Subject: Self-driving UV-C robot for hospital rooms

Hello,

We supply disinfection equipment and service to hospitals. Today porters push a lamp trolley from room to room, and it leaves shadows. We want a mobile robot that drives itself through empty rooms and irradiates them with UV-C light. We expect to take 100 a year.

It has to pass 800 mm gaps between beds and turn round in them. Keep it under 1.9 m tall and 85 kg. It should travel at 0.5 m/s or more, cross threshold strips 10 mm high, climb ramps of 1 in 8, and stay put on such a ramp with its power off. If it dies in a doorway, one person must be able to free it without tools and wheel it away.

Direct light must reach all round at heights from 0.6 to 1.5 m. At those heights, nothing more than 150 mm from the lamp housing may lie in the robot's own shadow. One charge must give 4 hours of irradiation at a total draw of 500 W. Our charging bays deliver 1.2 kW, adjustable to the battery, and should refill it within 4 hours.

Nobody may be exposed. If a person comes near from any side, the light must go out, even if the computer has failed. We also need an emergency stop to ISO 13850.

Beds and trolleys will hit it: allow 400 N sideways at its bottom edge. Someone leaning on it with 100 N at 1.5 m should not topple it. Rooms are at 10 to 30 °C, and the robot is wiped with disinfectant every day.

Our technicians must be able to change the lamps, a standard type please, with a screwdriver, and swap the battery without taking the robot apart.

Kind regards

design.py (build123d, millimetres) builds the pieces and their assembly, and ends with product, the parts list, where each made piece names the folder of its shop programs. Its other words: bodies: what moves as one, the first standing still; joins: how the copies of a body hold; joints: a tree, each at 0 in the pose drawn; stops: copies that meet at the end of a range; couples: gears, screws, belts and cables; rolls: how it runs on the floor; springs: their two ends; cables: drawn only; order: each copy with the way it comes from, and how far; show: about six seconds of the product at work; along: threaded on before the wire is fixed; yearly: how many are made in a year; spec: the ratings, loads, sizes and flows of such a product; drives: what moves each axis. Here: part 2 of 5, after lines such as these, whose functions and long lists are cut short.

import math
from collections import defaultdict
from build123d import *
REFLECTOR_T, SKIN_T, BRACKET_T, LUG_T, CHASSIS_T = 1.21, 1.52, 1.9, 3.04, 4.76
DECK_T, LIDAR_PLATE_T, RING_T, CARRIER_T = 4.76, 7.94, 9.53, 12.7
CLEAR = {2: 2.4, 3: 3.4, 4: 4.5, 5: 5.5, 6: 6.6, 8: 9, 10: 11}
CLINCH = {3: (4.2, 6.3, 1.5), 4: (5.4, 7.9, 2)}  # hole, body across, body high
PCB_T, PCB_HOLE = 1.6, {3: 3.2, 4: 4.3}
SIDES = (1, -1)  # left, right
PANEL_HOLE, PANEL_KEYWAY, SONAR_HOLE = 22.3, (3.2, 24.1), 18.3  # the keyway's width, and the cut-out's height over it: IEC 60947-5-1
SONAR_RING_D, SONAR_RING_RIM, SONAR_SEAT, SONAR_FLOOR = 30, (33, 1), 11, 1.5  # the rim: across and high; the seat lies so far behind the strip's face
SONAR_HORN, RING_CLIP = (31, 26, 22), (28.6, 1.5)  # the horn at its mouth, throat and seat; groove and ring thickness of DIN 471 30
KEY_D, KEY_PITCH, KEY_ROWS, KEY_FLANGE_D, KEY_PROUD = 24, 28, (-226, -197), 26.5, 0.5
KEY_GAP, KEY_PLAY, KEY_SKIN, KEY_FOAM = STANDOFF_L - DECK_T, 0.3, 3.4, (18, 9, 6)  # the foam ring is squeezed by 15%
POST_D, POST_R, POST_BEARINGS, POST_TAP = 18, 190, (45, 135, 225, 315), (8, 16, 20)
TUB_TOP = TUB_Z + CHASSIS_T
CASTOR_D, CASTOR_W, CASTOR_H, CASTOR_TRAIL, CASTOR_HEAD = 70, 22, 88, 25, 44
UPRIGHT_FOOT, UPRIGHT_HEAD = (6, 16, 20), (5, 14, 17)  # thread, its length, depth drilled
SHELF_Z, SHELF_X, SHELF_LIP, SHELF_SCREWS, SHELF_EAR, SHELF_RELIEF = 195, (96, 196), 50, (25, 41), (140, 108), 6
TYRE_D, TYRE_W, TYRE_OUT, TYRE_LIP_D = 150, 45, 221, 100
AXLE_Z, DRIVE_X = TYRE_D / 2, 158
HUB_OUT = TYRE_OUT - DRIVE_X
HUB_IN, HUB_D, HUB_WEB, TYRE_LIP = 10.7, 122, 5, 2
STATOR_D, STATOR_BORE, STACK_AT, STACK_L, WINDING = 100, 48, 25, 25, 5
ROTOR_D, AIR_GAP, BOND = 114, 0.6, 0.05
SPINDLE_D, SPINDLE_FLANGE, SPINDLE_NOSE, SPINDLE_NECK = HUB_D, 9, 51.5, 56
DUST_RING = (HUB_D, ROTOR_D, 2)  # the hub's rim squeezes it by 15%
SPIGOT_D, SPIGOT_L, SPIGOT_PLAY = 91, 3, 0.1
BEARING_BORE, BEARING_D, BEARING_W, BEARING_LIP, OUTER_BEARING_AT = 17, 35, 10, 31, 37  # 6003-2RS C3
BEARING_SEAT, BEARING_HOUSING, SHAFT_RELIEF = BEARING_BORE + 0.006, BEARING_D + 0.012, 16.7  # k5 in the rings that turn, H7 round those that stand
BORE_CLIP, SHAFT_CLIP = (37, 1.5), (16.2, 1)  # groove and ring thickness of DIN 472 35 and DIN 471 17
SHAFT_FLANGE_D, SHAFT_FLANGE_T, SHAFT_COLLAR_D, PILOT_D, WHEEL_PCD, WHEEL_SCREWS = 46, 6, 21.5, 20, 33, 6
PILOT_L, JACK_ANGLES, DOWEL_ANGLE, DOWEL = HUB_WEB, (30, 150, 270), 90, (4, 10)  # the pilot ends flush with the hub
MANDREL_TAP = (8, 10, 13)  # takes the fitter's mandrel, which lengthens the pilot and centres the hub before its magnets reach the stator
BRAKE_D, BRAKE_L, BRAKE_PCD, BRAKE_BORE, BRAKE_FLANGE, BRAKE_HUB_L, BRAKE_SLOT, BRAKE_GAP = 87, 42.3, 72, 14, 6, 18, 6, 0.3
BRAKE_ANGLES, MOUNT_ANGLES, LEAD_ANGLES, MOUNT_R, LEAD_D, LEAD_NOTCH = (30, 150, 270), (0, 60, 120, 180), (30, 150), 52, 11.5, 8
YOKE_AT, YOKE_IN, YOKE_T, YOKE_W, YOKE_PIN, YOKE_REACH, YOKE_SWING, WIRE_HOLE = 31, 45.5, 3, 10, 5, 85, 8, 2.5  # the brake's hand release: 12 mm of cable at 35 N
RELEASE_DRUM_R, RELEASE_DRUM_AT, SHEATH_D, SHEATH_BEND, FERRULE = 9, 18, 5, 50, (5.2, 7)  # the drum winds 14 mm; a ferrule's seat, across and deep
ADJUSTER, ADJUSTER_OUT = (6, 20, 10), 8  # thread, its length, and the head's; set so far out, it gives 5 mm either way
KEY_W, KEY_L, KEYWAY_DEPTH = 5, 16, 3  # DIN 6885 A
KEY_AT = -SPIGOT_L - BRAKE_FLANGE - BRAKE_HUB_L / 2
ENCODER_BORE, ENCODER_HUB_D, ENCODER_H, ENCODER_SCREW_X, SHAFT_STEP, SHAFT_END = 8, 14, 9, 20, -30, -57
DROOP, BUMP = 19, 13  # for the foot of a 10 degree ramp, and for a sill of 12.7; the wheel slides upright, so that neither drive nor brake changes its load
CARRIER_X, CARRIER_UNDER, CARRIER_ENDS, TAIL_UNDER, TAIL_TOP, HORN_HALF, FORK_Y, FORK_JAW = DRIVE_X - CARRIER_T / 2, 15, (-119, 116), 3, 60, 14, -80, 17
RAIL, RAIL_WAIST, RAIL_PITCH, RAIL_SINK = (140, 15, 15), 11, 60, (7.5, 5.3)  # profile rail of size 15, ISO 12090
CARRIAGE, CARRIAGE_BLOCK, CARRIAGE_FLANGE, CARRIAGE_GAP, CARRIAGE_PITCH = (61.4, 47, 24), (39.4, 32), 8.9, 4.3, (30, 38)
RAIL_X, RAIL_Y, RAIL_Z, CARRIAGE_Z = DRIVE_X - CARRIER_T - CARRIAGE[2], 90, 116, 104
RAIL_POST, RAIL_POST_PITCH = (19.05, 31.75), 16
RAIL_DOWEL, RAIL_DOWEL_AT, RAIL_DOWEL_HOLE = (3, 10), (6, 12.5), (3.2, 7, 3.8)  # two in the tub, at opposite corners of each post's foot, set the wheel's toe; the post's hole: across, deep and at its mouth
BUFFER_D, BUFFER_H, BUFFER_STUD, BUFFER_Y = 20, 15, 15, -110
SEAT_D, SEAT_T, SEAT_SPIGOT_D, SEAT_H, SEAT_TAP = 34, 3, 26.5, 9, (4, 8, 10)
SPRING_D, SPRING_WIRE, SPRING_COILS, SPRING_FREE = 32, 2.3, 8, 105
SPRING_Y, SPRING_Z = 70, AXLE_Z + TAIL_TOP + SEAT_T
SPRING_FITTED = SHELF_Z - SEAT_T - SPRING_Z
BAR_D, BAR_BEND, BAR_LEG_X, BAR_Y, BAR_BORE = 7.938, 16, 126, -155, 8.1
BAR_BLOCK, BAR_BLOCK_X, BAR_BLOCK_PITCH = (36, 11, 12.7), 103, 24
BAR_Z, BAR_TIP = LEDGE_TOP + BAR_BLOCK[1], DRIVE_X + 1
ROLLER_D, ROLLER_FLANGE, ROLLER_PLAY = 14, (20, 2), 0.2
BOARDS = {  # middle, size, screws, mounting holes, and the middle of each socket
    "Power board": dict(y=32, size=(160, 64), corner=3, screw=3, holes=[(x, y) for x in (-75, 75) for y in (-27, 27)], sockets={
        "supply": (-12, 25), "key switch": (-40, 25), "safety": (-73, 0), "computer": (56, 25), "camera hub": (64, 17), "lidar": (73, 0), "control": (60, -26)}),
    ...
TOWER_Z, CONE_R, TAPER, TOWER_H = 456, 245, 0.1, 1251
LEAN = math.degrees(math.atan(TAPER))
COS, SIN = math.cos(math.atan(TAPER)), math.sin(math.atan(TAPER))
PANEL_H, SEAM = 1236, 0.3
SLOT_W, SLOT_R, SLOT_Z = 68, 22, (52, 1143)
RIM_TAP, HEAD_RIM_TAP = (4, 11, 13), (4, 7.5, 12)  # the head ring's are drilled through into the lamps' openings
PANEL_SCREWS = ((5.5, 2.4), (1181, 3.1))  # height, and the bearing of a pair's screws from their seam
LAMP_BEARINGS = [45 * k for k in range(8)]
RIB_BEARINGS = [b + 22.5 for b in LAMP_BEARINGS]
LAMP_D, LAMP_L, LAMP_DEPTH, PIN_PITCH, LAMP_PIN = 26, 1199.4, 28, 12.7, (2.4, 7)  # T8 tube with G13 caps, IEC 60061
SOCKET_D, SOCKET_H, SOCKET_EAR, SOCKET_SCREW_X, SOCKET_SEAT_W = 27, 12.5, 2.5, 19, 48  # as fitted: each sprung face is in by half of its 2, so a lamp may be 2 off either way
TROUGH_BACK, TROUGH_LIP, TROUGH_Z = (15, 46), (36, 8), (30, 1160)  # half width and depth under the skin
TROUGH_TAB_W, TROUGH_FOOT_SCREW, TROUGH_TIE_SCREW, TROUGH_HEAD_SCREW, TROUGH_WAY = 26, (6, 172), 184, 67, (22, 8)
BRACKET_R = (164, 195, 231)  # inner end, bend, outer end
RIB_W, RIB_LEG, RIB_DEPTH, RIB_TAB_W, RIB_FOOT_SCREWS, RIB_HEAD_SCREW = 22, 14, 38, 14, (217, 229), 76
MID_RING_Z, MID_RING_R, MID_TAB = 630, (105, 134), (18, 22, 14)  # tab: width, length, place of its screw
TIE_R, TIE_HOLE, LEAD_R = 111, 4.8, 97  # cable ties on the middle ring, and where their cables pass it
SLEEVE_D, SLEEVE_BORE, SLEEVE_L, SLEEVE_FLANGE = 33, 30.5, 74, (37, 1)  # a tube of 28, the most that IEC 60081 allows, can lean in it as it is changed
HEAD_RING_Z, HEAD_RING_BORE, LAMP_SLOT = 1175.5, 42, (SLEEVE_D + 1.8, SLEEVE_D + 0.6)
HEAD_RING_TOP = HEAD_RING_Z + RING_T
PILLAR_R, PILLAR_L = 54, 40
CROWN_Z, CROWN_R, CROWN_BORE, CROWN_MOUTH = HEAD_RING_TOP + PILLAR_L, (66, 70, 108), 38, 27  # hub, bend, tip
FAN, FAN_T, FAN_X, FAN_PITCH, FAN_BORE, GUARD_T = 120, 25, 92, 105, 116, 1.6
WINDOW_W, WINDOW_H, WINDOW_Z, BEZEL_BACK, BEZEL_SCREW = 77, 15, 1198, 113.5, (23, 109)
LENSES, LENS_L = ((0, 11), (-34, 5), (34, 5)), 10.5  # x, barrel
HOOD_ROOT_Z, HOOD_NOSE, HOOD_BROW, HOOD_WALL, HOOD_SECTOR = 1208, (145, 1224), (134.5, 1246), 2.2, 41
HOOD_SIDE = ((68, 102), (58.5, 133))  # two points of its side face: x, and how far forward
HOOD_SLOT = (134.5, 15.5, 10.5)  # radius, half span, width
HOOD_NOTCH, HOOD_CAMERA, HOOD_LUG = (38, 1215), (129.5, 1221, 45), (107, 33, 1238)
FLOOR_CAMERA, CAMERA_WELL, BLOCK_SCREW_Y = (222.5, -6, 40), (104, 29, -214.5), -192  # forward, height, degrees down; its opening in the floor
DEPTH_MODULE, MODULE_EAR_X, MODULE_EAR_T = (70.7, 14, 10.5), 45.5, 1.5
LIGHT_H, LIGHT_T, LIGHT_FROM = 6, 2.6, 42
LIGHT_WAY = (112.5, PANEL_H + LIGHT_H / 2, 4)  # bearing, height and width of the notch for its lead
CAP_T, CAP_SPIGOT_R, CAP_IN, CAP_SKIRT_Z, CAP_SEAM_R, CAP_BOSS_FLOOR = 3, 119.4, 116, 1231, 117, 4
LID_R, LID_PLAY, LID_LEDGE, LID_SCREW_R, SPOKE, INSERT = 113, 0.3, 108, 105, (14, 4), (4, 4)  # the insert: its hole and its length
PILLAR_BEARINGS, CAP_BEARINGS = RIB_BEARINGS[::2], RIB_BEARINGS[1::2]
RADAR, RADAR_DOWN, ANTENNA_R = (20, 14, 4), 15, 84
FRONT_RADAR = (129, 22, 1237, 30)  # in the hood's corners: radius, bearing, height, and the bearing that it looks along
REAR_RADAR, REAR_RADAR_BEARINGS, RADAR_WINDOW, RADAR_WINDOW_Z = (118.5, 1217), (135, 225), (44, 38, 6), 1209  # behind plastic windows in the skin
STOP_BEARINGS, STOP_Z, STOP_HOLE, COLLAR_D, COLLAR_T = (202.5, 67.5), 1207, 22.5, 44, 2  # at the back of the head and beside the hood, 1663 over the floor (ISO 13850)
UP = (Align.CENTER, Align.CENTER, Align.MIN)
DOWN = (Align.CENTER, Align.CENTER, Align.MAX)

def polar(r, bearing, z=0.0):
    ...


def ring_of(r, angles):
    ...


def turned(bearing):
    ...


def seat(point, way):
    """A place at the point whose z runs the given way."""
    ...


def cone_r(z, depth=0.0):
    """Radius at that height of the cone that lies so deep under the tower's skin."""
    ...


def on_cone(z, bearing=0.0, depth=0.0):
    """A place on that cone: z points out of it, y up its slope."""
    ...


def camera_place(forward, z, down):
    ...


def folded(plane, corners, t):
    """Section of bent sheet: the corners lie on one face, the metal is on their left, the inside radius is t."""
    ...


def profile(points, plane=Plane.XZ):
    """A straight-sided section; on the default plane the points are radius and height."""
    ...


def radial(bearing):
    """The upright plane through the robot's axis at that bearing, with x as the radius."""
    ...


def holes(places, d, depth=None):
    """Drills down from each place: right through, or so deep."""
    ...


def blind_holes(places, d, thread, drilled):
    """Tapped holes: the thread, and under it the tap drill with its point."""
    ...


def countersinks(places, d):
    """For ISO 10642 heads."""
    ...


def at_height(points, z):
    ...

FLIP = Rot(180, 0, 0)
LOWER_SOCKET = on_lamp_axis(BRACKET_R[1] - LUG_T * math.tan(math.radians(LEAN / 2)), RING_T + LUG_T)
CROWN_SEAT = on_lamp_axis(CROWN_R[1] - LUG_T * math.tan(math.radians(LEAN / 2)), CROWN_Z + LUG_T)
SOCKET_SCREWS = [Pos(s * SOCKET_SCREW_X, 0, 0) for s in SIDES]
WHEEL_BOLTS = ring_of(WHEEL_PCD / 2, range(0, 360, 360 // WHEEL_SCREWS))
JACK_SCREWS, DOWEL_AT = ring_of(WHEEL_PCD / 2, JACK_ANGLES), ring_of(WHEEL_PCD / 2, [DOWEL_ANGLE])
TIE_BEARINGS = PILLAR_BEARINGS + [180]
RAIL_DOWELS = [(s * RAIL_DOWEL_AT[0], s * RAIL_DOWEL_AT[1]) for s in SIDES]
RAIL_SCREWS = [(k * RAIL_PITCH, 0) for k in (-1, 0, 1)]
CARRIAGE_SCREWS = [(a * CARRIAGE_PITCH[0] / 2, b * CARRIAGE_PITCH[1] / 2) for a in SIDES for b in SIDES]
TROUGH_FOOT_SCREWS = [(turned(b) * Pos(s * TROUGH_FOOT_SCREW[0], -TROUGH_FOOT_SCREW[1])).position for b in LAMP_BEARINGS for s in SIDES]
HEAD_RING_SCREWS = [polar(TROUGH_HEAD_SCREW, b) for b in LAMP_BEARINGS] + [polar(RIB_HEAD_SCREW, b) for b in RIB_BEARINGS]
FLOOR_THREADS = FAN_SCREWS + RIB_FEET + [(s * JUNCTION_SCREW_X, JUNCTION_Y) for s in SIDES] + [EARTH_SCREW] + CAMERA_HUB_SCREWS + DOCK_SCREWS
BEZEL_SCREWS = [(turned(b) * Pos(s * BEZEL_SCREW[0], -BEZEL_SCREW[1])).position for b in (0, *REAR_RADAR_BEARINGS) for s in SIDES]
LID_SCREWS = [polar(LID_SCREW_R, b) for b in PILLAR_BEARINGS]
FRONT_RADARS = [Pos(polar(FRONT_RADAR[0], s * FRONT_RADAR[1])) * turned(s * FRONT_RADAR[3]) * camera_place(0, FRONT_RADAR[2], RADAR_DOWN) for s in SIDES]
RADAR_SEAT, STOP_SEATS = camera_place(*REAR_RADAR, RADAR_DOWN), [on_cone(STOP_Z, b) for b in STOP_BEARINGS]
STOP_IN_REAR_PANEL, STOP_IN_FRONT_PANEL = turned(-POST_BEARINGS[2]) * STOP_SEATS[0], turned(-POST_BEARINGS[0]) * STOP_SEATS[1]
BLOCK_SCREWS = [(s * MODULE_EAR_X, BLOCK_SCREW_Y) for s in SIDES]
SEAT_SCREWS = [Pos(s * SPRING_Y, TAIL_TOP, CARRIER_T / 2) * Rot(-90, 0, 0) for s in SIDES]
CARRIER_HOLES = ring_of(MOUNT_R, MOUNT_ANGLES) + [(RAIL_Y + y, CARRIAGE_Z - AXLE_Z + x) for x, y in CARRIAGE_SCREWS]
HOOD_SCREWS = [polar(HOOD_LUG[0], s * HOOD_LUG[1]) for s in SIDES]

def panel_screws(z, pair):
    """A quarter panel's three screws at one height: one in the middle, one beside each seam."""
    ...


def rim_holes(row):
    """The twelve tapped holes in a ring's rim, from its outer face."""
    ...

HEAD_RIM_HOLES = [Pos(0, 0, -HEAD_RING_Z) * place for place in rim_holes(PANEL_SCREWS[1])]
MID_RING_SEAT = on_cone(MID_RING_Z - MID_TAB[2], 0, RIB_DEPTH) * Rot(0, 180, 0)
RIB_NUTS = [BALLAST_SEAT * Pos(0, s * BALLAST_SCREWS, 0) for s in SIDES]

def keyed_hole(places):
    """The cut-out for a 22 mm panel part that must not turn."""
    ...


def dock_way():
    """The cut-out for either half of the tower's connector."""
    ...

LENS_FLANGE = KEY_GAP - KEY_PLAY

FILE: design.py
LENS_TOP = LENS_FLANGE + DECK_T + KEY_PROUD
LENS_RECESS = (KEY_FOAM[0] + 1, LENS_TOP - KEY_SKIN)
LENS_OUTSIDE = [(KEY_D / 2 - 0.4, LENS_TOP), (KEY_D / 2, LENS_TOP - 0.4), (KEY_D / 2, LENS_FLANGE), (KEY_FLANGE_D / 2, LENS_FLANGE), (KEY_FLANGE_D / 2, 0)]


def make_key_lens():
    """Shows through the deck. A ring of conductive foam presses it up, and brings the board's touch pad to just under its face."""
    with BuildPart() as lens:
        revolve(profile([(0, LENS_TOP), *LENS_OUTSIDE, (0, 0)]), Axis.Z)
        holes([FLIP], *LENS_RECESS)
    return lens.part


RING_BACK, RING_GROOVE = -SONAR_SEAT - SONAR_FLOOR, -BRACKET_T - 0.1
RING_OUTSIDE = [(SONAR_RING_D / 2 - 0.5, RING_BACK), (SONAR_RING_D / 2, RING_BACK + 0.5), (SONAR_RING_D / 2, 0), (SONAR_RING_RIM[0] / 2, 0), (SONAR_RING_RIM[0] / 2, SONAR_RING_RIM[1])]
RING_INSIDE = [(SONAR_HORN[0] / 2, SONAR_RING_RIM[1]), (SONAR_HORN[1] / 2, -1.5), (SONAR_HORN[2] / 2, 2 - SONAR_SEAT), (SONAR_HORN[2] / 2, -SONAR_SEAT), (SONAR_HOLE / 2, -SONAR_SEAT), (SONAR_HOLE / 2, RING_BACK)]


def make_sonar_ring():
    """A horn, sunk into the front strip and held behind it by a circlip."""
    groove, low = RING_CLIP[0] / 2, RING_GROOVE - RING_CLIP[1] - 0.1
    with BuildPart() as ring:
        revolve(profile(RING_OUTSIDE + RING_INSIDE), Axis.Z)
        revolve(profile([(groove, RING_GROOVE), (SONAR_RING_D, RING_GROOVE), (SONAR_RING_D, low), (groove, low)]), Axis.Z, mode=Mode.SUBTRACT)
    return ring.part


def bare_board(name):
    with BuildPart() as board:
        with BuildSketch():
            RectangleRounded(*BOARDS[name]["size"], BOARDS[name]["corner"])
        extrude(amount=PCB_T)
        holes(BOARDS[name]["holes"], PCB_HOLE[BOARDS[name]["screw"]])
    return board.part


def make_power_board():
    return bare_board("Power board")


def make_control_board():
    return bare_board("Control board")


def make_safety_board():
    return bare_board("Safety board")


def make_key_board():
    return bare_board("Key board")


# ================================================================ Drive and suspension: made pieces
SPINDLE_OUTSIDE = [((STATOR_BORE - BOND) / 2 - 0.6, SPINDLE_NOSE), ((STATOR_BORE - BOND) / 2, SPINDLE_NOSE - 0.6), ((STATOR_BORE - BOND) / 2, STACK_AT), (SPINDLE_NECK / 2, STACK_AT),
                   (SPINDLE_NECK / 2, SPINDLE_FLANGE), (SPINDLE_D / 2 - 0.5, SPINDLE_FLANGE), (SPINDLE_D / 2, SPINDLE_FLANGE - 0.5), (SPINDLE_D / 2, 0)]
SPINDLE_SPIGOT = [((SPIGOT_D - SPIGOT_PLAY) / 2 - 0.6, -SPIGOT_L), ((SPIGOT_D - SPIGOT_PLAY) / 2, 0.6 - SPIGOT_L), ((SPIGOT_D - SPIGOT_PLAY) / 2, 0)]
SPINDLE_INSIDE = [(BEARING_HOUSING / 2 + 0.6, SPINDLE_NOSE), (BEARING_HOUSING / 2, SPINDLE_NOSE - 0.6), (BEARING_HOUSING / 2, 0), (BEARING_LIP / 2, 0), (BEARING_LIP / 2, -SPIGOT_L)]


def make_spindle():
    """The fixed hollow axle: bearings inside it, the stator round it, the brake on its back."""
    with BuildPart() as spindle:
        revolve(profile(SPINDLE_OUTSIDE + SPINDLE_SPIGOT[::-1] + SPINDLE_INSIDE[::-1]), Axis.Z)
        holes([Pos(0, 0, OUTER_BEARING_AT + BEARING_W + BORE_CLIP[1] + 0.1)], BORE_CLIP[0], BORE_CLIP[1] + 0.1)
        holes(ring_of(BRAKE_PCD / 2, BRAKE_ANGLES), 4)
        holes(ring_of(MOUNT_R, MOUNT_ANGLES), 5)
        holes(ring_of(MOUNT_R, LEAD_ANGLES), LEAD_D)
    return spindle.part


ROTOR_END = STACK_AT + STACK_L + 1
HUB_INSIDE = [((ROTOR_D + BOND) / 2 + 0.6, HUB_IN), ((ROTOR_D + BOND) / 2, HUB_IN + 0.6), ((ROTOR_D + BOND) / 2, ROTOR_END), (ROTOR_D / 2 - 3, ROTOR_END), (ROTOR_D / 2 - 3, HUB_OUT - HUB_WEB),
              (PILOT_D / 2 + 0.5, HUB_OUT - HUB_WEB), (PILOT_D / 2, HUB_OUT - HUB_WEB + 0.5), (PILOT_D / 2, HUB_OUT)]
HUB_FACE = [(TYRE_LIP_D / 2 - 0.8, HUB_OUT), (TYRE_LIP_D / 2 - 0.2, HUB_OUT - 0.6), (TYRE_LIP_D / 2 - 0.2, HUB_OUT - TYRE_LIP), (HUB_D / 2 - 0.8, HUB_OUT - TYRE_LIP), (HUB_D / 2, HUB_OUT - TYRE_LIP - 0.8)]


def make_hub():
    """The bell that carries the magnet ring inside and the tyre outside. Screws in its three threads let it on against the magnets' pull, and jack it off."""
    with BuildPart() as hub:
        revolve(profile(HUB_INSIDE + HUB_FACE + [(HUB_D / 2, HUB_IN)]), Axis.Z)
        holes(WHEEL_BOLTS, CLEAR[5])
        holes(JACK_SCREWS, 5)
        holes(DOWEL_AT, DOWEL[0] + 0.2)
    return hub.part


SHAFT_FACE = HUB_OUT - HUB_WEB
SHAFT_TAIL = [(ENCODER_BORE / 2 - 0.5, SHAFT_END), (ENCODER_BORE / 2, SHAFT_END + 0.5), (ENCODER_BORE / 2, SHAFT_STEP), (BRAKE_BORE / 2 - 0.6, SHAFT_STEP), (BRAKE_BORE / 2, SHAFT_STEP + 0.6), (BRAKE_BORE / 2, -SPIGOT_L - 1),
              (BEARING_SEAT / 2 - 0.6, -SPIGOT_L - 1), (BEARING_SEAT / 2, -SPIGOT_L - 0.4), (BEARING_SEAT / 2, OUTER_BEARING_AT + BEARING_W), (SHAFT_COLLAR_D / 2, OUTER_BEARING_AT + BEARING_W),
              (SHAFT_COLLAR_D / 2, SHAFT_FACE - SHAFT_FLANGE_T), (SHAFT_FLANGE_D / 2, SHAFT_FACE - SHAFT_FLANGE_T), (SHAFT_FLANGE_D / 2, SHAFT_FACE)]
SHAFT_PILOT = [(PILOT_D / 2 - 1.02, SHAFT_FACE + PILOT_L), (PILOT_D / 2 - 0.02, SHAFT_FACE + PILOT_L - 1), (PILOT_D / 2 - 0.02, SHAFT_FACE)]
RELIEF_Z = (BEARING_W + 2, OUTER_BEARING_AT - 2)


def make_wheel_shaft():
    with BuildPart() as shaft:
        revolve(profile([(0, SHAFT_END)] + SHAFT_TAIL + SHAFT_PILOT[::-1] + [(0, SHAFT_FACE + PILOT_L)]), Axis.Z)
        revolve(profile([(SHAFT_CLIP[0] / 2, 0), (BEARING_BORE, 0), (BEARING_BORE, -SHAFT_CLIP[1] - 0.1), (SHAFT_CLIP[0] / 2, -SHAFT_CLIP[1] - 0.1)]), Axis.Z, mode=Mode.SUBTRACT)
        revolve(profile([(SHAFT_RELIEF / 2, RELIEF_Z[0]), (BEARING_BORE, RELIEF_Z[0]), (BEARING_BORE, RELIEF_Z[1]), (SHAFT_RELIEF / 2, RELIEF_Z[1])]), Axis.Z, mode=Mode.SUBTRACT)
        with BuildSketch(Plane.XZ.offset(KEYWAY_DEPTH - BRAKE_BORE / 2)):
            with Locations((0, KEY_AT)):
                SlotOverall(KEY_L, KEY_W, rotation=90)
        extrude(amount=-KEY_W, mode=Mode.SUBTRACT)
        holes(WHEEL_BOLTS, 5)
        holes(DOWEL_AT, DOWEL[0])
        blind_holes([Pos(0, 0, SHAFT_FACE + PILOT_L)], *MANDREL_TAP)
    return shaft.part


def make_bearing_spacer():
    with BuildPart() as spacer:
        Cylinder(BEARING_D / 2 - 0.1, OUTER_BEARING_AT - BEARING_W, align=UP)
        Hole(BEARING_LIP / 2)
    return spacer.part


SHAFT_SPACER_BORE = 17.5


def make_shaft_spacer():
    """Stands between the inner rings, so that the shaft is not pressed in through the balls."""
    with BuildPart() as spacer:
        Cylinder(SHAFT_COLLAR_D / 2, OUTER_BEARING_AT - BEARING_W, align=UP)
        Hole(SHAFT_SPACER_BORE / 2)
    return spacer.part


def make_dust_ring():
    """Closes the gap between the spindle's flange and the hub's rim."""
    outside, bore, t = DUST_RING
    with BuildPart() as ring:
        Cylinder(outside / 2, t, align=UP)
        Hole(bore / 2)
    return ring.part


def make_encoder_plate():
    with BuildPart() as plate:
        with BuildSketch() as plan:
            RegularPolygon(BRAKE_PCD / 2 + 14, 3, rotation=BRAKE_ANGLES[0])
            fillet(plan.vertices(), 7)
        extrude(amount=LUG_T)
        holes([(0, 0)], ENCODER_BORE + 4)
        holes(ring_of(BRAKE_PCD / 2, BRAKE_ANGLES), CLEAR[4])
        holes([(s * ENCODER_SCREW_X, 0) for s in SIDES], 3)
    return plate.part


def make_wheel_carrier():
    """A horseshoe round the brake; x runs rearward from the axle, y up. Its horn and its front tail land on the buffers; the front tail is forked for the anti-roll bar, the rear one screwed to the carriage."""
    heel, horn, ring, (front, rear) = TUB_TOP + BUFFER_H + DROOP - AXLE_Z, SHELF_Z - BUFFER_H - BUMP - AXLE_Z, MOUNT_R + 11, CARRIER_ENDS
    fork, shoulder = BAR_Z - AXLE_Z, SPRING_Y - SEAT_D / 2 - 6
    with BuildPart() as carrier:
        with BuildSketch() as plan:
            Polygon((front, heel), (-ring, heel), (-ring, -CARRIER_UNDER), (ring, -CARRIER_UNDER), (ring, -TAIL_UNDER), (rear, -TAIL_UNDER), (rear, TAIL_TOP), (shoulder, TAIL_TOP), (HORN_HALF, horn), (-HORN_HALF, horn), (-shoulder, TAIL_TOP),
                    (FORK_Y - FORK_JAW, TAIL_TOP), (FORK_Y - FORK_JAW, fork), (front, fork), align=None)
            with Locations((FORK_Y + 1 - 2 * CARRIER_T, fork)):
                SlotCenterToCenter(4 * CARRIER_T, ROLLER_D + ROLLER_PLAY, mode=Mode.SUBTRACT)
            fillet([v for v in plan.vertices() if abs(v.X - FORK_Y - 1) > 1], 3)
            with PolarLocations(MOUNT_R - LEAD_NOTCH / 2, 2, LEAD_ANGLES[0], 2 * (LEAD_ANGLES[1] - LEAD_ANGLES[0])):  # open to the bore, so that the motor comes off with its plugs
                SlotOverall(2 * LEAD_NOTCH, LEAD_NOTCH, mode=Mode.SUBTRACT)
        extrude(amount=CARRIER_T)
        holes([(0, 0)], SPIGOT_D)
        holes(CARRIER_HOLES, CLEAR[5])
        holes([(0, YOKE_REACH)], ADJUSTER[0])
        blind_holes(SEAT_SCREWS, *SEAT_TAP)
    return carrier.part


RAIL_POST_L = SHELF_Z - TUB_TOP
RAIL_POST_ENDS = [Pos(0, s * RAIL_POST_PITCH / 2, z) * turn for z, turn in ((0, FLIP), (RAIL_POST_L, Pos())) for s in SIDES]
RAIL_POST_SOCKETS = [place * FLIP for place in at_height(RAIL_DOWELS, 0)]
RAIL_POST_THREADS = [seat((RAIL_POST[0] / 2, 0, RAIL_Z + along - TUB_TOP), (1, 0, 0)) for along, _ in RAIL_SCREWS]


def make_rail_post():
    """Stands between tub and shelf, on two dowels, and carries the wheel's rail."""
    d, depth, mouth = RAIL_DOWEL_HOLE
    with BuildPart() as post:
        Box(*RAIL_POST, RAIL_POST_L, align=UP)
        blind_holes(RAIL_POST_ENDS, *UPRIGHT_FOOT)
        holes(RAIL_POST_THREADS, 4)
        with Locations(*RAIL_POST_SOCKETS):
            CounterSinkHole(d / 2, mouth / 2, depth, counter_sink_angle=90)
            with Locations((0, 0, -depth)):
                Cone(0, d / 2, 0.3 * d, align=DOWN, mode=Mode.SUBTRACT)
    return post.part


def make_anti_roll_bar():
    """Lets both wheels rise and fall together, and twists when the body would lean: so the robot stands on its tyres' wide track."""
    half = [(BAR_TIP, FORK_Y), (BAR_LEG_X, FORK_Y), (BAR_LEG_X, BAR_Y)]
    with BuildPart() as bar:
        with BuildLine() as path:
            FilletPolyline(*half, *[(-x, y) for x, y in half[::-1]], radius=BAR_BEND)
        with BuildSketch(Plane(origin=half[0], z_dir=(1, 0, 0))):
            Circle(BAR_D / 2)
        sweep(path=path.line)
    return bar.part


BAR_BLOCK_HOLES = [Pos(s * BAR_BLOCK_PITCH / 2, BAR_BLOCK[1], BAR_BLOCK[2] / 2) * Rot(-90, 0, 0) for s in SIDES]


def make_bar_block():
    """Two of these, face to face, make a bearing for the anti-roll bar."""
    with BuildPart() as block:
        with BuildSketch():
            Rectangle(*BAR_BLOCK[:2], align=(Align.CENTER, Align.MIN))
            Circle(BAR_BORE / 2, mode=Mode.SUBTRACT)
        extrude(amount=BAR_BLOCK[2])
        holes(BAR_BLOCK_HOLES, CLEAR[5])
    return block.part


ROLLER_OUTSIDE = [(ROLLER_D / 2 - 0.5, CARRIER_T), (ROLLER_D / 2, CARRIER_T - 0.5), (ROLLER_D / 2, 0), (ROLLER_FLANGE[0] / 2, 0), (ROLLER_FLANGE[0] / 2, -ROLLER_FLANGE[1])]


def make_bar_roller():
    """Turns on the bar's tip, in the carrier's fork."""
    with BuildPart() as roller:
        revolve(profile(ROLLER_OUTSIDE + [(BAR_BORE / 2, -ROLLER_FLANGE[1]), (BAR_BORE / 2, CARRIER_T)]), Axis.Z)
    return roller.part


SEAT_OUTSIDE = [(SEAT_SPIGOT_D / 2 - 1, SEAT_H), (SEAT_SPIGOT_D / 2, SEAT_H - 1), (SEAT_SPIGOT_D / 2, SEAT_T), (SEAT_D / 2, SEAT_T), (SEAT_D / 2, 0)]


def make_spring_seat():
    with BuildPart() as spring_seat:
        revolve(profile(SEAT_OUTSIDE + [(CLEAR[4] / 2, 0), (CLEAR[4] / 2, SEAT_H)]), Axis.Z)
    return spring_seat.part


def make_spring():
    with BuildPart() as spring:
        Cylinder(SPRING_D / 2, SPRING_FITTED, align=UP)
        Hole(SPRING_D / 2 - SPRING_WIRE)
    return spring.part


# ================================================================ Tower: made pieces
SLOT_L = (SLOT_Z[1] - SLOT_Z[0]) / COS

def cone_panel(front=0):
    """A quarter of the cone, with a slot in its middle and half a slot at each seam. front: the seam, -1 or 1, that lies under the hood."""
    with BuildPart() as panel:
        outside = [(cone_r(z), z) for z in (SKIN_T * SIN, PANEL_H)]
        revolve(profile(outside + [(r - SKIN_T * COS, z - SKIN_T * SIN) for r, z in outside[::-1]], radial(-45)), Axis.Z, 90)
        for s in SIDES:
            with Locations(turned(s * 45)):
                Box(SEAM, 3 * CONE_R, 3 * PANEL_H, mode=Mode.SUBTRACT)
        with BuildSketch(*[Plane(on_cone(sum(SLOT_Z) / 2, b)) for b in (-45, 0, 45)]):
            RectangleRounded(SLOT_W, SLOT_L, SLOT_R)
        extrude(amount=12, both=True, mode=Mode.SUBTRACT)
        holes([place * Pos(0, 0, 1) for row in PANEL_SCREWS for place in panel_screws(*row)], CLEAR[4], 4)
        if not front:
            with BuildSketch(Plane(on_cone(RADAR_WINDOW_Z))):
                RectangleRounded(*RADAR_WINDOW)
            extrude(amount=12, both=True, mode=Mode.SUBTRACT)
        else:
            with BuildSketch(Plane(turned(45 * front) * Rot(90, 0, 0))):
                with Locations((0, WINDOW_Z)):
                    SlotOverall(WINDOW_W, WINDOW_H)
                with Locations((0, HOOD_NOTCH[1])):
                    RectangleRounded(2 * HOOD_NOTCH[0], 60, 5, align=(Align.CENTER, Align.MIN))  # for the hood's camera
            extrude(amount=CONE_R, mode=Mode.SUBTRACT)
    return panel.part


def make_left_rear_panel():
    return cone_panel()


def make_right_rear_panel():
    with BuildPart() as panel:
        add(cone_panel())
        holes([STOP_IN_REAR_PANEL * Pos(0, 0, 1)], STOP_HOLE, 5)
    return panel.part


def make_left_front_panel():
    with BuildPart() as panel:
        add(cone_panel(-1))
        holes([STOP_IN_FRONT_PANEL * Pos(0, 0, 1)], STOP_HOLE, 5)
    return panel.part


def make_right_front_panel():
    return cone_panel(1)


def make_tower_floor():
    with BuildPart() as floor:
        Cone(cone_r(0, SKIN_T), cone_r(RING_T, SKIN_T), RING_T, align=UP)
        with BuildSketch():
            with Locations((0, CAMERA_WELL[2])):
                RectangleRounded(*CAMERA_WELL[:2], 3)
        extrude(amount=RING_T, mode=Mode.SUBTRACT)
        extrude(dock_way(), RING_T, mode=Mode.SUBTRACT)
        holes([(s * FAN_X, 0) for s in SIDES], FAN - 6)
        countersinks([polar(POST_R, b, RING_T) for b in POST_BEARINGS], 8)
        holes(TROUGH_FOOT_SCREWS, CLEAR[4])
        holes(FLOOR_THREADS, 4)
        holes(BLOCK_SCREWS, 3)
        blind_holes(rim_holes(PANEL_SCREWS[0]), *RIM_TAP)
    return floor.part


def make_head_ring():
    with BuildPart() as ring:
        Cone(cone_r(HEAD_RING_Z, SKIN_T), cone_r(HEAD_RING_TOP, SKIN_T), RING_T, align=UP)
        holes([(0, 0)], 2 * HEAD_RING_BORE)
        with BuildSketch():
            with PolarLocations(cone_r(HEAD_RING_Z + RING_T / 2, LAMP_DEPTH), len(LAMP_BEARINGS)):
                SlotOverall(*LAMP_SLOT)
        extrude(amount=RING_T, mode=Mode.SUBTRACT)
        holes(HEAD_RING_SCREWS, CLEAR[4])
        holes([polar(PILLAR_R, b) for b in PILLAR_BEARINGS], 4)
        holes(BEZEL_SCREWS, CLEAR[3])
        blind_holes(HEAD_RIM_HOLES, *HEAD_RIM_TAP)
    return ring.part


def spine(depth, foot_z, foot_r, head_r, t):
    """Side view of a strip up the front of the cone: a tab on the floor and one under the head ring. Its outer face lies so deep."""
    return folded(Plane.YZ, [(-head_r, HEAD_RING_Z), (-cone_r(HEAD_RING_Z, depth), HEAD_RING_Z), (-cone_r(foot_z, depth), foot_z), (-foot_r, foot_z)], t)


def across_cone(z):
    """The plane square to the cone's front slope: y is the depth under the skin, z runs up the slope."""
    return Plane(Pos(0, -cone_r(z), z) * Rot(-LEAN, 0, 0))


def make_reflector():
    (back, deep), (lip, shallow) = TROUGH_BACK, TROUGH_LIP
    with BuildPart() as trough:
        extrude(folded(across_cone(TROUGH_Z[0]), [(-lip, shallow), (-back, deep), (back, deep), (lip, shallow)], REFLECTOR_T), (TROUGH_Z[1] - TROUGH_Z[0]) / COS, dir=(0, SIN, COS))
        extrude(spine(deep, RING_T + LUG_T, BRACKET_R[0], TROUGH_HEAD_SCREW - 7, REFLECTOR_T), TROUGH_TAB_W / 2, both=True)
        holes([Pos(s * TROUGH_FOOT_SCREW[0], -TROUGH_FOOT_SCREW[1], 2 * RING_T) for s in SIDES], CLINCH[4][0], RING_T)
        holes([Pos(0, -TROUGH_TIE_SCREW, 2 * RING_T)], CLINCH[3][0], RING_T)
        holes([Pos(0, -TROUGH_HEAD_SCREW, HEAD_RING_Z)], CLINCH[4][0], REFLECTOR_T)
        holes([on_cone(TROUGH_WAY[0], 0, deep)], TROUGH_WAY[1], 2)  # for the lower holder's leads
    return trough.part


def make_rib():
    web, start, end = RIB_DEPTH - SKIN_T, 40, HEAD_RING_Z - 22
    with BuildPart() as rib:
        extrude(folded(across_cone(start), [(RIB_W / 2, RIB_DEPTH - RIB_LEG), (RIB_W / 2, RIB_DEPTH), (-RIB_W / 2, RIB_DEPTH), (-RIB_W / 2, RIB_DEPTH - RIB_LEG)], SKIN_T), (end - start) / COS, dir=(0, SIN, COS))
        extrude(spine(web, RING_T + SKIN_T, RIB_FOOT_SCREWS[1] + 7, RIB_HEAD_SCREW - 7, SKIN_T), RIB_TAB_W / 2, both=True)
        holes([Pos(0, -r, 2 * RING_T) for r in RIB_FOOT_SCREWS] + [MID_RING_SEAT], CLEAR[4], RING_T)
        holes(RIB_NUTS + [Pos(0, -RIB_HEAD_SCREW, HEAD_RING_Z)], CLINCH[4][0], SKIN_T)
    return rib.part


def make_middle_ring():
    """Ties the ribs at half height and backs the reflectors, on which a pushed panel lands; the origin is the middle of its top face."""
    corner, (width, length, _) = cone_r(MID_RING_Z, RIB_DEPTH), MID_TAB
    with BuildPart() as ring:
        with BuildSketch():
            Circle(MID_RING_R[1])
            Circle(MID_RING_R[0], mode=Mode.SUBTRACT)
        extrude(amount=-SKIN_T)
        for b in RIB_BEARINGS:
            extrude(folded(radial(b), [(corner + length * SIN, -length * COS), (corner, 0), (MID_RING_R[1] - 2, 0)], SKIN_T), width / 2, both=True)
        holes([Pos(0, 0, -MID_RING_Z) * turned(b) * MID_RING_SEAT * Pos(0, 0, 3) for b in RIB_BEARINGS], CLINCH[4][0], 4)
        holes([polar(TIE_R, b) for b in TIE_BEARINGS], TIE_HOLE)
    return ring.part


def make_holder_bracket():
    """Tilts a lower lamp holder square to its lamp; the origin is on the tower floor's top, on the robot's axis."""
    inner, bend, outer = BRACKET_R
    with BuildPart() as bracket:
        extrude(folded(radial(0), [(inner, 0), (bend, 0), (outer, (outer - bend) * TAPER)], LUG_T), SOCKET_SEAT_W / 2, both=True)
        fillet([e for e in bracket.edges() if abs(e.length - LUG_T) < 0.01 and abs(e.center().Y + bend) > 9], 5)
        holes([(s * TROUGH_FOOT_SCREW[0], -TROUGH_FOOT_SCREW[1]) for s in SIDES], CLEAR[4])
        countersinks([Pos(0, -TROUGH_TIE_SCREW) * FLIP], 3)
        holes([Pos(0, 0, -RING_T) * LOWER_SOCKET * p for p in SOCKET_SCREWS], 3)
    return bracket.part


def make_crown():
    """Eight leaves, each square to its lamp, carry the sleeves and the upper holders. With the lid off and its holder unlatched, a lamp is raised by 40, swung out through its slot and drawn down."""
    hub, bend, tip = CROWN_R
    seats = [Pos(0, 0, -CROWN_Z) * turned(b) * CROWN_SEAT for b in LAMP_BEARINGS]
    with BuildPart() as crown:
        with BuildSketch():
            RegularPolygon(hub, 8, major_radius=False, rotation=22.5)
            Circle(CROWN_BORE, mode=Mode.SUBTRACT)
        extrude(amount=LUG_T)
        for b in LAMP_BEARINGS:
            extrude(folded(radial(b), [(hub - 2, 0), (bend, 0), (tip, (tip - bend) * TAPER)], LUG_T), SOCKET_SEAT_W / 2, both=True)
        with BuildSketch(*map(Plane, seats)):
            Circle(SLEEVE_D / 2 + 0.15)
            Rectangle(CROWN_MOUTH, SLEEVE_D, align=(Align.CENTER, Align.MAX))
        extrude(amount=-2 * LUG_T, mode=Mode.SUBTRACT)
        fillet([e for e in crown.edges() if abs(e.length - LUG_T) < 0.01 and math.hypot(e.center().X, e.center().Y) > tip], 3)
        holes([polar(PILLAR_R, b) for b in PILLAR_BEARINGS], CLEAR[4])
        holes([polar(PILLAR_R, b) for b in CAP_BEARINGS], CLINCH[4][0])
    return crown.part


SLEEVE_OUTSIDE = [(SLEEVE_D / 2 - 0.3, -SLEEVE_L), (SLEEVE_D / 2, 0.3 - SLEEVE_L), (SLEEVE_D / 2, 0), (SLEEVE_FLANGE[0] / 2, 0), (SLEEVE_FLANGE[0] / 2, SLEEVE_FLANGE[1])]
SLEEVE_INSIDE = [(SLEEVE_BORE / 2 + 0.3, -SLEEVE_L), (SLEEVE_BORE / 2, 0.3 - SLEEVE_L), (SLEEVE_BORE / 2, SLEEVE_FLANGE[1] - 0.5), (SLEEVE_BORE / 2 + 0.5, SLEEVE_FLANGE[1])]


def make_lamp_sleeve():
    """Hangs in the crown and covers the tube from the reflector's end upward, so that no ultraviolet light gets into the head."""
    with BuildPart() as sleeve:
        revolve(profile(SLEEVE_OUTSIDE + SLEEVE_INSIDE[::-1]), Axis.Z)
    return sleeve.part


def make_top_cap():
    """A rim on four spokes that run between the lamps. It stays on, with everything that is wired; only its lid comes off."""
    under, rebate, crown = TOWER_H - CAP_T, PANEL_H + LIGHT_H, CROWN_Z + LUG_T
    with BuildPart() as cap:
        revolve(profile([(LID_R + LID_PLAY, under), (LID_LEDGE, under), (LID_LEDGE, under - CAP_T), (CAP_IN, under - CAP_T), (CAP_IN, CAP_SKIRT_Z), (CAP_SPIGOT_R - 0.8, CAP_SKIRT_Z), (CAP_SPIGOT_R, CAP_SKIRT_Z + 1.5),
                         (CAP_SPIGOT_R, rebate), (cone_r(rebate), rebate), (cone_r(TOWER_H), TOWER_H), (LID_R + LID_PLAY, TOWER_H)]), Axis.Z)
        fillet(cap.faces().sort_by(Axis.Z)[-1].edges().sort_by(SortBy.LENGTH)[-1], 2)
        revolve(profile([(CAP_IN - 1, CAP_SKIRT_Z), (CONE_R, CAP_SKIRT_Z), (CONE_R, TOWER_H), (CAP_SEAM_R, TOWER_H), (CAP_SEAM_R, under), (CAP_IN - 1, under - 2)], radial(-HOOD_SECTOR)), Axis.Z, 2 * HOOD_SECTOR, mode=Mode.SUBTRACT)
        with Locations(Pos(polar(CAP_SPIGOT_R, LIGHT_WAY[0], rebate - 0.5)) * turned(LIGHT_WAY[0])):
            Box(LIGHT_WAY[2], 8, rebate - CAP_SKIRT_Z, align=DOWN, mode=Mode.SUBTRACT)
        with Locations(*[Pos(polar(PILLAR_R, b, under)) * turned(b) for b in CAP_BEARINGS]):
            Box(SPOKE[0], LID_R - PILLAR_R, SPOKE[1], align=(Align.CENTER, Align.MAX, Align.MAX))
            Cylinder(SPOKE[0] / 2 + 0.5, under - crown, align=DOWN)
            Cylinder(4.5, under - crown - CAP_BOSS_FLOOR, align=DOWN, mode=Mode.SUBTRACT)
        holes([polar(PILLAR_R, b, under) for b in CAP_BEARINGS], CLEAR[4])
        with Locations(*at_height(HOOD_SCREWS + LID_SCREWS, under)):
            Cylinder(4.5, under - HOOD_LUG[2] - CAP_T, align=DOWN)
        holes(at_height(HOOD_SCREWS, under), 2.3)
        holes(at_height(LID_SCREWS, under), INSERT[0])
        holes([turned(b) * CROWN_SEAT * Pos(0, 0, 30) for b in LAMP_BEARINGS], SLEEVE_FLANGE[0] + 1, 30)  # the upper holders pass the lid's ledge
    return cap.part


def make_lid():
    """The cooling air leaves through it, and the lamps are changed under it."""
    with BuildPart() as lid:
        with BuildSketch():
            Circle(LID_R)
            with PolarLocations(78, 36):
                SlotOverall(26, 4, mode=Mode.SUBTRACT)
            with PolarLocations(28, 12):
                SlotOverall(26, 4, mode=Mode.SUBTRACT)
        extrude(amount=CAP_T)
        countersinks(at_height(LID_SCREWS, CAP_T), 3)
    return lid.part


def cone_sector(depth, low, high):
    """Section of the cone that lies so deep under the skin, between two heights; revolved by 90 degrees it gives the front quarter."""
    return profile([(0, low), (cone_r(low, depth), low), (cone_r(high, depth), high), (0, high)], radial(-45))


def make_radar_window():
    """Stands on the head ring and fills an opening in a rear panel; a presence sensor looks out and down through it."""
    (width, height, corner), flange = RADAR_WINDOW, BEZEL_SCREW[0] + 5
    top = RADAR_WINDOW_Z + height / 2 + 2
    with BuildPart() as face:
        with BuildSketch(Plane(on_cone(RADAR_WINDOW_Z))):
            RectangleRounded(width - 0.8, height - 0.8, corner - 0.4)
        extrude(amount=-8)
        revolve(cone_sector(0, HEAD_RING_TOP, top), Axis.Z, 90, mode=Mode.INTERSECT)
    with BuildPart() as window:
        with Locations((0, 0, HEAD_RING_TOP)):
            Box(2 * flange, CONE_R, top - HEAD_RING_TOP, align=(Align.CENTER, Align.MAX, Align.MIN))
        revolve(cone_sector(SKIN_T + 0.3, HEAD_RING_TOP, top), Axis.Z, 90, mode=Mode.INTERSECT)
        add(face.part)
        revolve(cone_sector(SKIN_T + 2.3, HEAD_RING_TOP, top), Axis.Z, 90, mode=Mode.SUBTRACT)
        with BuildPart():
            with Locations(*[(s * BEZEL_SCREW[0], 5 - BEZEL_SCREW[1], HEAD_RING_TOP) for s in SIDES]):
                Box(9, 20, 10, align=(Align.CENTER, Align.MAX, Align.MIN))  # feet
            with Locations(RADAR_SEAT):
                Box(*RADAR[:2], 10, align=UP)
            revolve(cone_sector(SKIN_T + 1, HEAD_RING_TOP, top), Axis.Z, 90, mode=Mode.INTERSECT)
        with Locations(RADAR_SEAT):
            Box(RADAR[0] + 1, RADAR[1] + 1, RADAR[2], align=DOWN, mode=Mode.SUBTRACT)
        holes([Pos(s * BEZEL_SCREW[0], -BEZEL_SCREW[1], HEAD_RING_TOP) * FLIP for s in SIDES], 2.3, 8)
    return window.part


def make_stop_collar():
    """Gives the stop button a flat, keyed seat and its yellow ground; its hollow back keeps it from turning on the cone."""
    with BuildPart() as collar:
        with Locations(on_cone(STOP_Z, 0, -COLLAR_T)):
            Cylinder(COLLAR_D / 2, 3 * COLLAR_T, align=DOWN)
        extrude(keyed_hole([on_cone(STOP_Z, 0, -COLLAR_T)]), -3 * COLLAR_T, mode=Mode.SUBTRACT)
        revolve(cone_sector(0, STOP_Z - COLLAR_D, STOP_Z + COLLAR_D), Axis.Z, 90, mode=Mode.SUBTRACT)
    return collar.part


def visor(section, inset):
    """A section swept round the head's front, between the hood's two side faces."""
    (x0, y0), (x1, y1) = HOOD_SIDE
    edge = lambda y: x0 + (x1 - x0) * (y - y0) / (y1 - y0) - inset
    with BuildPart() as body:
        revolve(profile(section, radial(-45)), Axis.Z, 90)
        extrude(profile([(-edge(80), -80), (-edge(160), -160), (edge(160), -160), (edge(80), -80)], Plane.XY.offset(TOWER_H + 5)), 70, dir=(0, 0, -1), mode=Mode.INTERSECT)
    return body.part


def make_hood():
    under, low, play = TOWER_H - CAP_T, PANEL_H + 0.3, 0.15
    (nose_r, nose_z), (brow_r, brow_z), (slot_r, slot_span, slot_w) = HOOD_NOSE, HOOD_BROW, HOOD_SLOT
    root = (cone_r(HOOD_ROOT_Z) + play, HOOD_ROOT_Z)
    rise = (nose_z - root[1]) / (nose_r - root[0])
    floor = lambda r: root[1] + HOOD_WALL * math.hypot(1, rise) + (r - root[0]) * rise
    outside = visor([root, HOOD_NOSE, HOOD_BROW, (cone_r(TOWER_H), TOWER_H), (CAP_SEAM_R + 1, TOWER_H), (CAP_SEAM_R + 1, low), (cone_r(low) + play, low)], 0)
    bosses = [camera_place(*HOOD_CAMERA) * Pos(s * MODULE_EAR_X, 0, MODULE_EAR_T - DEPTH_MODULE[2]) for s in SIDES]
    with BuildPart() as hood:
        revolve(profile([(CAP_SEAM_R + 0.3, low), (cone_r(low), low), (cone_r(TOWER_H), TOWER_H), (CAP_SEAM_R + 0.3, TOWER_H)], radial(0.15 - HOOD_SECTOR)), Axis.Z, 2 * HOOD_SECTOR - 0.3)
        add(outside)
        add(visor([(110, floor(110)), (nose_r - 2.6, floor(nose_r - 2.6)), (brow_r - 1.6, brow_z - 1.8), (CAP_SPIGOT_R, under + 0.5), (110, under + 0.5)], 1.2 * HOOD_WALL + 2), mode=Mode.SUBTRACT)
        with BuildSketch(Plane.XY.offset(HOOD_ROOT_Z)):
            SlotArc(Edge.make_three_point_arc(*[polar(slot_r, b) for b in (-slot_span, 0, slot_span)]), slot_w)
        extrude(amount=nose_z - HOOD_ROOT_Z, mode=Mode.SUBTRACT)
        with BuildPart():  # a pad in each corner for a presence sensor
            for place, s in zip(FRONT_RADARS, SIDES):
                with BuildSketch(Plane(place)):
                    Rectangle(RADAR[0] - 8, RADAR[1] - 3)
                extrude(amount=16, dir=polar(1, s * FRONT_RADAR[3]))
            revolve(profile([(0, nose_z), (nose_r - 1.2, nose_z), (brow_r - 1.2, brow_z - 0.6), (0, brow_z - 0.6)], radial(-45)), Axis.Z, 90, mode=Mode.INTERSECT)
        with Locations(*bosses):  # for the camera's ears
            Cylinder(3, 9.5, align=UP)
        holes([p * FLIP for p in bosses], 1.7, 6.5)
        for s in SIDES:  # lugs under the cap
            with Locations(turned(s * HOOD_LUG[1]) * Pos(0, 5 - HOOD_LUG[0], HOOD_LUG[2])):
                Box(9, CAP_SEAM_R + 7 - HOOD_LUG[0], CAP_T, align=(Align.CENTER, Align.MAX, Align.MIN))
        holes(at_height(HOOD_SCREWS, HOOD_LUG[2] + CAP_T), CLEAR[3], CAP_T)
    return hood.part


def make_camera_bezel():
    """Fills the window under the hood, and holds three lenses in front of the first lamp."""
    top = WINDOW_Z + WINDOW_H / 2 + 2
    with BuildPart() as face:
        with BuildSketch(Plane.XZ.offset(BEZEL_BACK)):
            with Locations((0, WINDOW_Z)):
                SlotOverall(WINDOW_W - 0.8, WINDOW_H - 0.8)
        extrude(amount=20)
        revolve(cone_sector(-0.3, HEAD_RING_TOP, top), Axis.Z, 90, mode=Mode.INTERSECT)
    with BuildPart() as bezel:
        with Locations((0, -BEZEL_BACK, HEAD_RING_TOP)):
            Box(WINDOW_W, 20, top - HEAD_RING_TOP, align=(Align.CENTER, Align.MAX, Align.MIN))
        with Locations(*[(s * (BEZEL_SCREW[0] + 7), 5 - BEZEL_SCREW[1], HEAD_RING_TOP) for s in SIDES]):
            Box(24, 20, top - HEAD_RING_TOP, align=(Align.CENTER, Align.MAX, Align.MIN))  # feet
        revolve(cone_sector(SKIN_T + 0.3, HEAD_RING_TOP, top), Axis.Z, 90, mode=Mode.INTERSECT)
        add(face.part)
        for x, d in LENSES:
            holes([Pos(x, -BEZEL_BACK, WINDOW_Z) * Rot(90, 0, 0)], d + 0.1)
        holes([CROWN_SEAT], SLEEVE_D + 1, SLEEVE_L)  # room for the lamp's sleeve
        with Locations((0, -BEZEL_BACK, WINDOW_Z)):
            Box(3, 9, WINDOW_H, align=UP, mode=Mode.SUBTRACT)  # for the middle camera's lead
        holes([Pos(s * BEZEL_SCREW[0], -BEZEL_SCREW[1], HEAD_RING_TOP) * FLIP for s in SIDES], 2.3, 8)
    return bezel.part


def make_camera_block():
    """Hangs one ear of the floor camera in the tower floor's opening."""
    ear = camera_place(*FLOOR_CAMERA) * Pos(0, 0, -DEPTH_MODULE[2])
    low, high = ((ear * Pos(0, y, 0)).position for y in (-5, 5))
    back, top = CAMERA_WELL[2] + CAMERA_WELL[1] / 2 - 0.3, RING_T + CAP_T
    with BuildPart() as block:
        extrude(profile([(low.Y, low.Z), (back, low.Z), (back, RING_T), (BLOCK_SCREW_Y + 5, RING_T), (BLOCK_SCREW_Y + 5, top), (high.Y, top), (high.Y, high.Z)], Plane.YZ), 4.5, both=True)
        holes([ear], 1.7, 6.5)
        holes([(0, BLOCK_SCREW_Y)], CLEAR[3])
    return block.part


# ================================================================ Standard parts
PITCH = {2.2: 0.99, 2.9: 1.3, 3: 0.5, 4: 0.7, 5: 0.8, 6: 1, 8: 1.25, 10: 1.5}
HEADS = {  # across, high, key
    "ISO7380": {3: (5.7, 1.65, 2), 4: (7.6, 2.2, 2.5), 5: (9.5, 2.75, 3)},
    "ISO4762": {4: (7, 4, 3), 5: (8.5, 5, 4), 8: (13, 8, 6)},
    "ISO10642": {3: (6.72, 1.86, 2), 4: (8.96, 2.48, 2.5), 5: (11.2, 3.1, 3), 8: (17.92, 4.96, 5)},
    "ISO4017": {6: (10, 4, 0)},
    "TAPPING": {2.2: (4.2, 1.8, 1.2), 2.9: (5.5, 2.4, 1.8)},
}


def hexagon(across, height, z=0.0, mode=Mode.ADD):
    with BuildSketch(Plane.XY.offset(z)) as flats:
        RegularPolygon(across / 2, 6, major_radius=False)
    extrude(flats.sketch, height, mode=mode)


def make_screw(standard, d, length):
    across, high, key = HEADS[standard][d]
    top = 0 if standard == "ISO10642" else high
    with BuildPart() as screw:
        Cylinder(d / 2, length, align=DOWN)
        chamfer(screw.edges().sort_by(Axis.Z)[0], 0.1 * d)
        if standard == "ISO10642":
            Cone(d / 2, across / 2, high, align=DOWN)
        elif standard == "ISO4017":
            hexagon(across, high)
        else:
            Cylinder(across / 2, high, align=UP)
            fillet(screw.edges().sort_by(Axis.Z)[-1], (0.1 if standard == "ISO4762" else 0.8) * high)
        if key:
            hexagon(key, -0.6 * high, top, Mode.SUBTRACT)
    return screw.part


def make_set_screw(d, length):
    with BuildPart() as screw:
        Cylinder(d / 2, length, align=DOWN)
        chamfer(screw.edges().sort_by(Axis.Z)[0], d / 6)
        hexagon(d / 2, -0.4 * length, 0, Mode.SUBTRACT)
    return screw.part


def make_lock_nut(d):
    across, flats, high = {4: (7, 3.2, 5), 6: (10, 5.2, 7), 10: (16, 8.4, 11.4)}[d]
    with BuildPart() as nut:
        hexagon(across, flats)
        Cylinder(0.47 * across, high, align=UP)
        Hole(d / 2)
    return nut.part


def make_clinch_nut(d):
    hole, across, high = CLINCH[d]
    with BuildPart() as nut:
        Cylinder(across / 2, high, align=UP)
        Cylinder(hole / 2, 0.9, align=DOWN)
        Hole(d / 2)
    return nut.part


def tube(outside, bore, length):
    with BuildPart() as ring:
        Cylinder(outside / 2, length, align=UP)
        Hole(bore / 2)
    return ring.part


def make_thin_nut(d, across, high):
    with BuildPart() as nut:
        hexagon(across, high)
        Hole(d / 2)
    return nut.part


def make_pillar(length):
    with BuildPart() as pillar:
        hexagon(7, length)
        Cylinder(2, 8, align=DOWN)
        holes([Pos(0, 0, length)], 4, 10)
    return pillar.part


def make_insert():
    with BuildPart() as insert:
        Cylinder(INSERT[0] / 2, INSERT[1], align=DOWN)
        Hole(1.5)
    return insert.part


def make_dowel(d, length):
    with BuildPart() as dowel:
        Cylinder(d / 2, length, align=UP)
        chamfer(dowel.edges().filter_by(GeomType.CIRCLE), d / 10)
    return dowel.part


def make_circlip(groove, t, width):
    """A positive width stands out from a shaft's groove, a negative one in from a bore's."""
    r = groove / 2
    with BuildPart() as clip:
        with BuildSketch():
            Circle(max(r, r + width))
            Circle(min(r, r + width), mode=Mode.SUBTRACT)
            Rectangle(0.2 * groove, groove, align=(Align.CENTER, Align.MAX), mode=Mode.SUBTRACT)
            with Locations(*ring_of(r + width / 2, (248, 292))):
                Circle(abs(width) / 4, mode=Mode.SUBTRACT)
        extrude(amount=t)
    return clip.part


def make_parallel_key():
    with BuildPart() as key:
        with BuildSketch():
            SlotOverall(KEY_L, KEY_W, rotation=90)
        extrude(amount=KEY_W)
    return key.part


def rail_section(play=0.0):
    side, waist, high = RAIL[1] / 2 + play, RAIL_WAIST / 2 + play, RAIL[2] + play
    half = [(side, 0), (side, 6.7), (waist, 8.7), (waist, 10.2), (side, 12), (side, high - 0.7), (side - 0.7, high)]
    return profile(half + [(-y, z) for y, z in half[::-1]], Plane.YZ)


def make_rail():
    with BuildPart() as rail:
        extrude(rail_section(), RAIL[0] / 2, both=True)
        with Locations(*at_height(RAIL_SCREWS, RAIL[2])):
            CounterBoreHole(CLEAR[4] / 2, RAIL_SINK[0] / 2, RAIL_SINK[1])
    return rail.part


def make_carriage():
    (length, width, high), (block, body) = CARRIAGE, CARRIAGE_BLOCK
    with BuildPart() as carriage:
        with Locations((0, 0, high)):
            Box(block, body, high - CARRIAGE_GAP, align=DOWN)
            Box(block, width, CARRIAGE_FLANGE, align=DOWN)
        with Locations((0, 0, CARRIAGE_GAP)):
            Box(length, body - 1, high - CARRIAGE_GAP - 1, align=UP)  # the end caps with their wipers
        extrude(rail_section(0.15), length, both=True, mode=Mode.SUBTRACT)
        holes(at_height(CARRIAGE_SCREWS, high), 5, CARRIAGE_FLANGE)
    return carriage.part


def make_adjuster():
    """A hollow screw whose head seats the ferrule of a Bowden sheath."""
    d, length, head = ADJUSTER
    with BuildPart() as adjuster:
        hexagon(8, head)
        Cylinder(d / 2, length, align=DOWN)
        Hole(WIRE_HOLE / 2)
        holes([Pos(0, 0, head)], *FERRULE)
    return adjuster.part


def make_buffer():
    with BuildPart() as buffer:
        Cylinder(BUFFER_D / 2, BUFFER_H, align=UP)
        fillet(buffer.edges().sort_by(Axis.Z)[-1], 2)
        Cylinder(3, BUFFER_STUD, align=DOWN)
    return buffer.part


def make_grommet(hole, t, wall=2.5):
    r = hole / 2
    with BuildPart() as grommet:
        revolve(profile([(r - wall, -2), (r, -2), (r + 1.2, 0), (r, 0), (r, t), (r + wall, t), (r + wall, t + 2), (r - wall, t + 2)]), Axis.Z)
    return grommet.part


def make_cable_tie(span, thick):
    """Drawn closed round cables that lie side by side; its split arrowhead snaps into the sheet."""
    r, reach = TIE_HOLE / 2, TIE_R - LEAD_R
    with BuildPart() as tie:
        revolve(profile([(0, 0), (r - 0.05, 0), (r - 0.05, -SKIN_T), (r + 0.5, -SKIN_T), (r - 1, -SKIN_T - 4), (0, -SKIN_T - 4)]), Axis.Z)
        Box(2.4, 2 * TIE_HOLE, SKIN_T + 4, align=DOWN, mode=Mode.SUBTRACT)
        with BuildSketch():
            with Locations((0, reach / 2 - 2)):
                Rectangle(8, reach + 4)
            with Locations((0, reach)):
                SlotOverall(span + 2.4, thick + 2.4)
                SlotOverall(span, thick, mode=Mode.SUBTRACT)
        extrude(amount=4.6)
    return tie.part


def make_earth_terminal():
    with BuildPart() as terminal:
        add(tube(9, 4.3, 1))
        with Locations((0, 3.5, 0)):
            Box(4, 4, 1, align=(Align.CENTER, Align.MIN, Align.MIN))
        with Locations(Pos(0, 6, 2) * Rot(-90, 0, 0)):
            Cylinder(2, 8, align=UP)
    return terminal.part


def make_tie_mount():
    with BuildPart() as mount:
        Box(10, 20, 8, align=UP)
        with Locations((0, 6, 3), (0, -6, 3)):
            Box(10, 4, 2, mode=Mode.SUBTRACT)
        Hole(1.5)
    return mount.part


# ================================================================ Bought units: castors and drives
CASTOR_AXLE = Pos(CASTOR_TRAIL, 0, CASTOR_D / 2 - CASTOR_H) * Rot(90, 0, 0)
CASTOR_FORK_T, CASTOR_CUP, CASTOR_RIM = 2.5, 5, 61


def make_castor_head():
    with BuildPart() as head:
        Cylinder(CASTOR_HEAD / 2, CASTOR_CUP, align=DOWN)
        fillet(head.edges().sort_by(Axis.Z)[-1], 2.5)
        Cylinder(7, CASTOR_CUP + CASTOR_FORK_T + 1, align=DOWN)
        with Locations((0, 0, -CASTOR_CUP - CASTOR_FORK_T - 0.2)):
            Cylinder(9.5, 2, align=DOWN)  # the king pin's riveted end
        Cylinder(5, 18, align=UP)
    return head.part


def make_castor_fork():
    top, axle, gap = -CASTOR_CUP - 0.1, CASTOR_D / 2 - CASTOR_H, CASTOR_W + 3
    with BuildPart() as fork:
        with BuildSketch(Plane.XZ.offset(gap / 2), Plane.XZ.offset(-gap / 2 - CASTOR_FORK_T)):
            with BuildLine():
                Polyline((CASTOR_TRAIL - 9, axle - 4), (-6, axle + 18), (-15, top - 12), (-15, top), (CASTOR_TRAIL - 6, top), (CASTOR_TRAIL + 1, top - 24), (CASTOR_TRAIL + 5, axle))
                ThreePointArc((CASTOR_TRAIL + 5, axle), (CASTOR_TRAIL, axle - 7), (CASTOR_TRAIL - 9, axle - 4))
            make_face()
        extrude(amount=CASTOR_FORK_T, dir=(0, -1, 0))
        with Locations((0, 0, top)):
            Cylinder(CASTOR_HEAD / 2 + 2, CASTOR_FORK_T, align=DOWN)
            Cylinder(7.05, CASTOR_FORK_T, align=DOWN, mode=Mode.SUBTRACT)
        with Locations(CASTOR_AXLE):
            Cylinder(3, gap + 1)
    return fork.part


def make_castor_wheel():
    half, rim = CASTOR_W / 2, CASTOR_RIM / 2
    side = [(3.05, half + 1.4), (12, half + 1.4), (13, half - 1), (rim - 5, half - 2), (rim - 4, half), (rim, half)]
    with BuildPart() as wheel:
        revolve(profile(side + [(r, -z) for r, z in side[::-1]]), Axis.Z)
    return wheel.part


def make_castor_tread():
    with BuildPart() as tread:
        Cylinder(CASTOR_D / 2, CASTOR_W)
        fillet(tread.edges().filter_by(GeomType.CIRCLE), 3.5)
        Hole(CASTOR_RIM / 2)
    return tread.part


def make_tyre():
    with BuildPart() as tyre:
        with Locations((0, 0, HUB_OUT)):
            Cylinder(TYRE_D / 2, TYRE_W, align=DOWN)
        fillet(tyre.edges().filter_by(GeomType.CIRCLE), 6)
        Hole(TYRE_LIP_D / 2)
        Cylinder((HUB_D + BOND) / 2, HUB_OUT - TYRE_LIP, align=UP, mode=Mode.SUBTRACT)
    return tyre.part
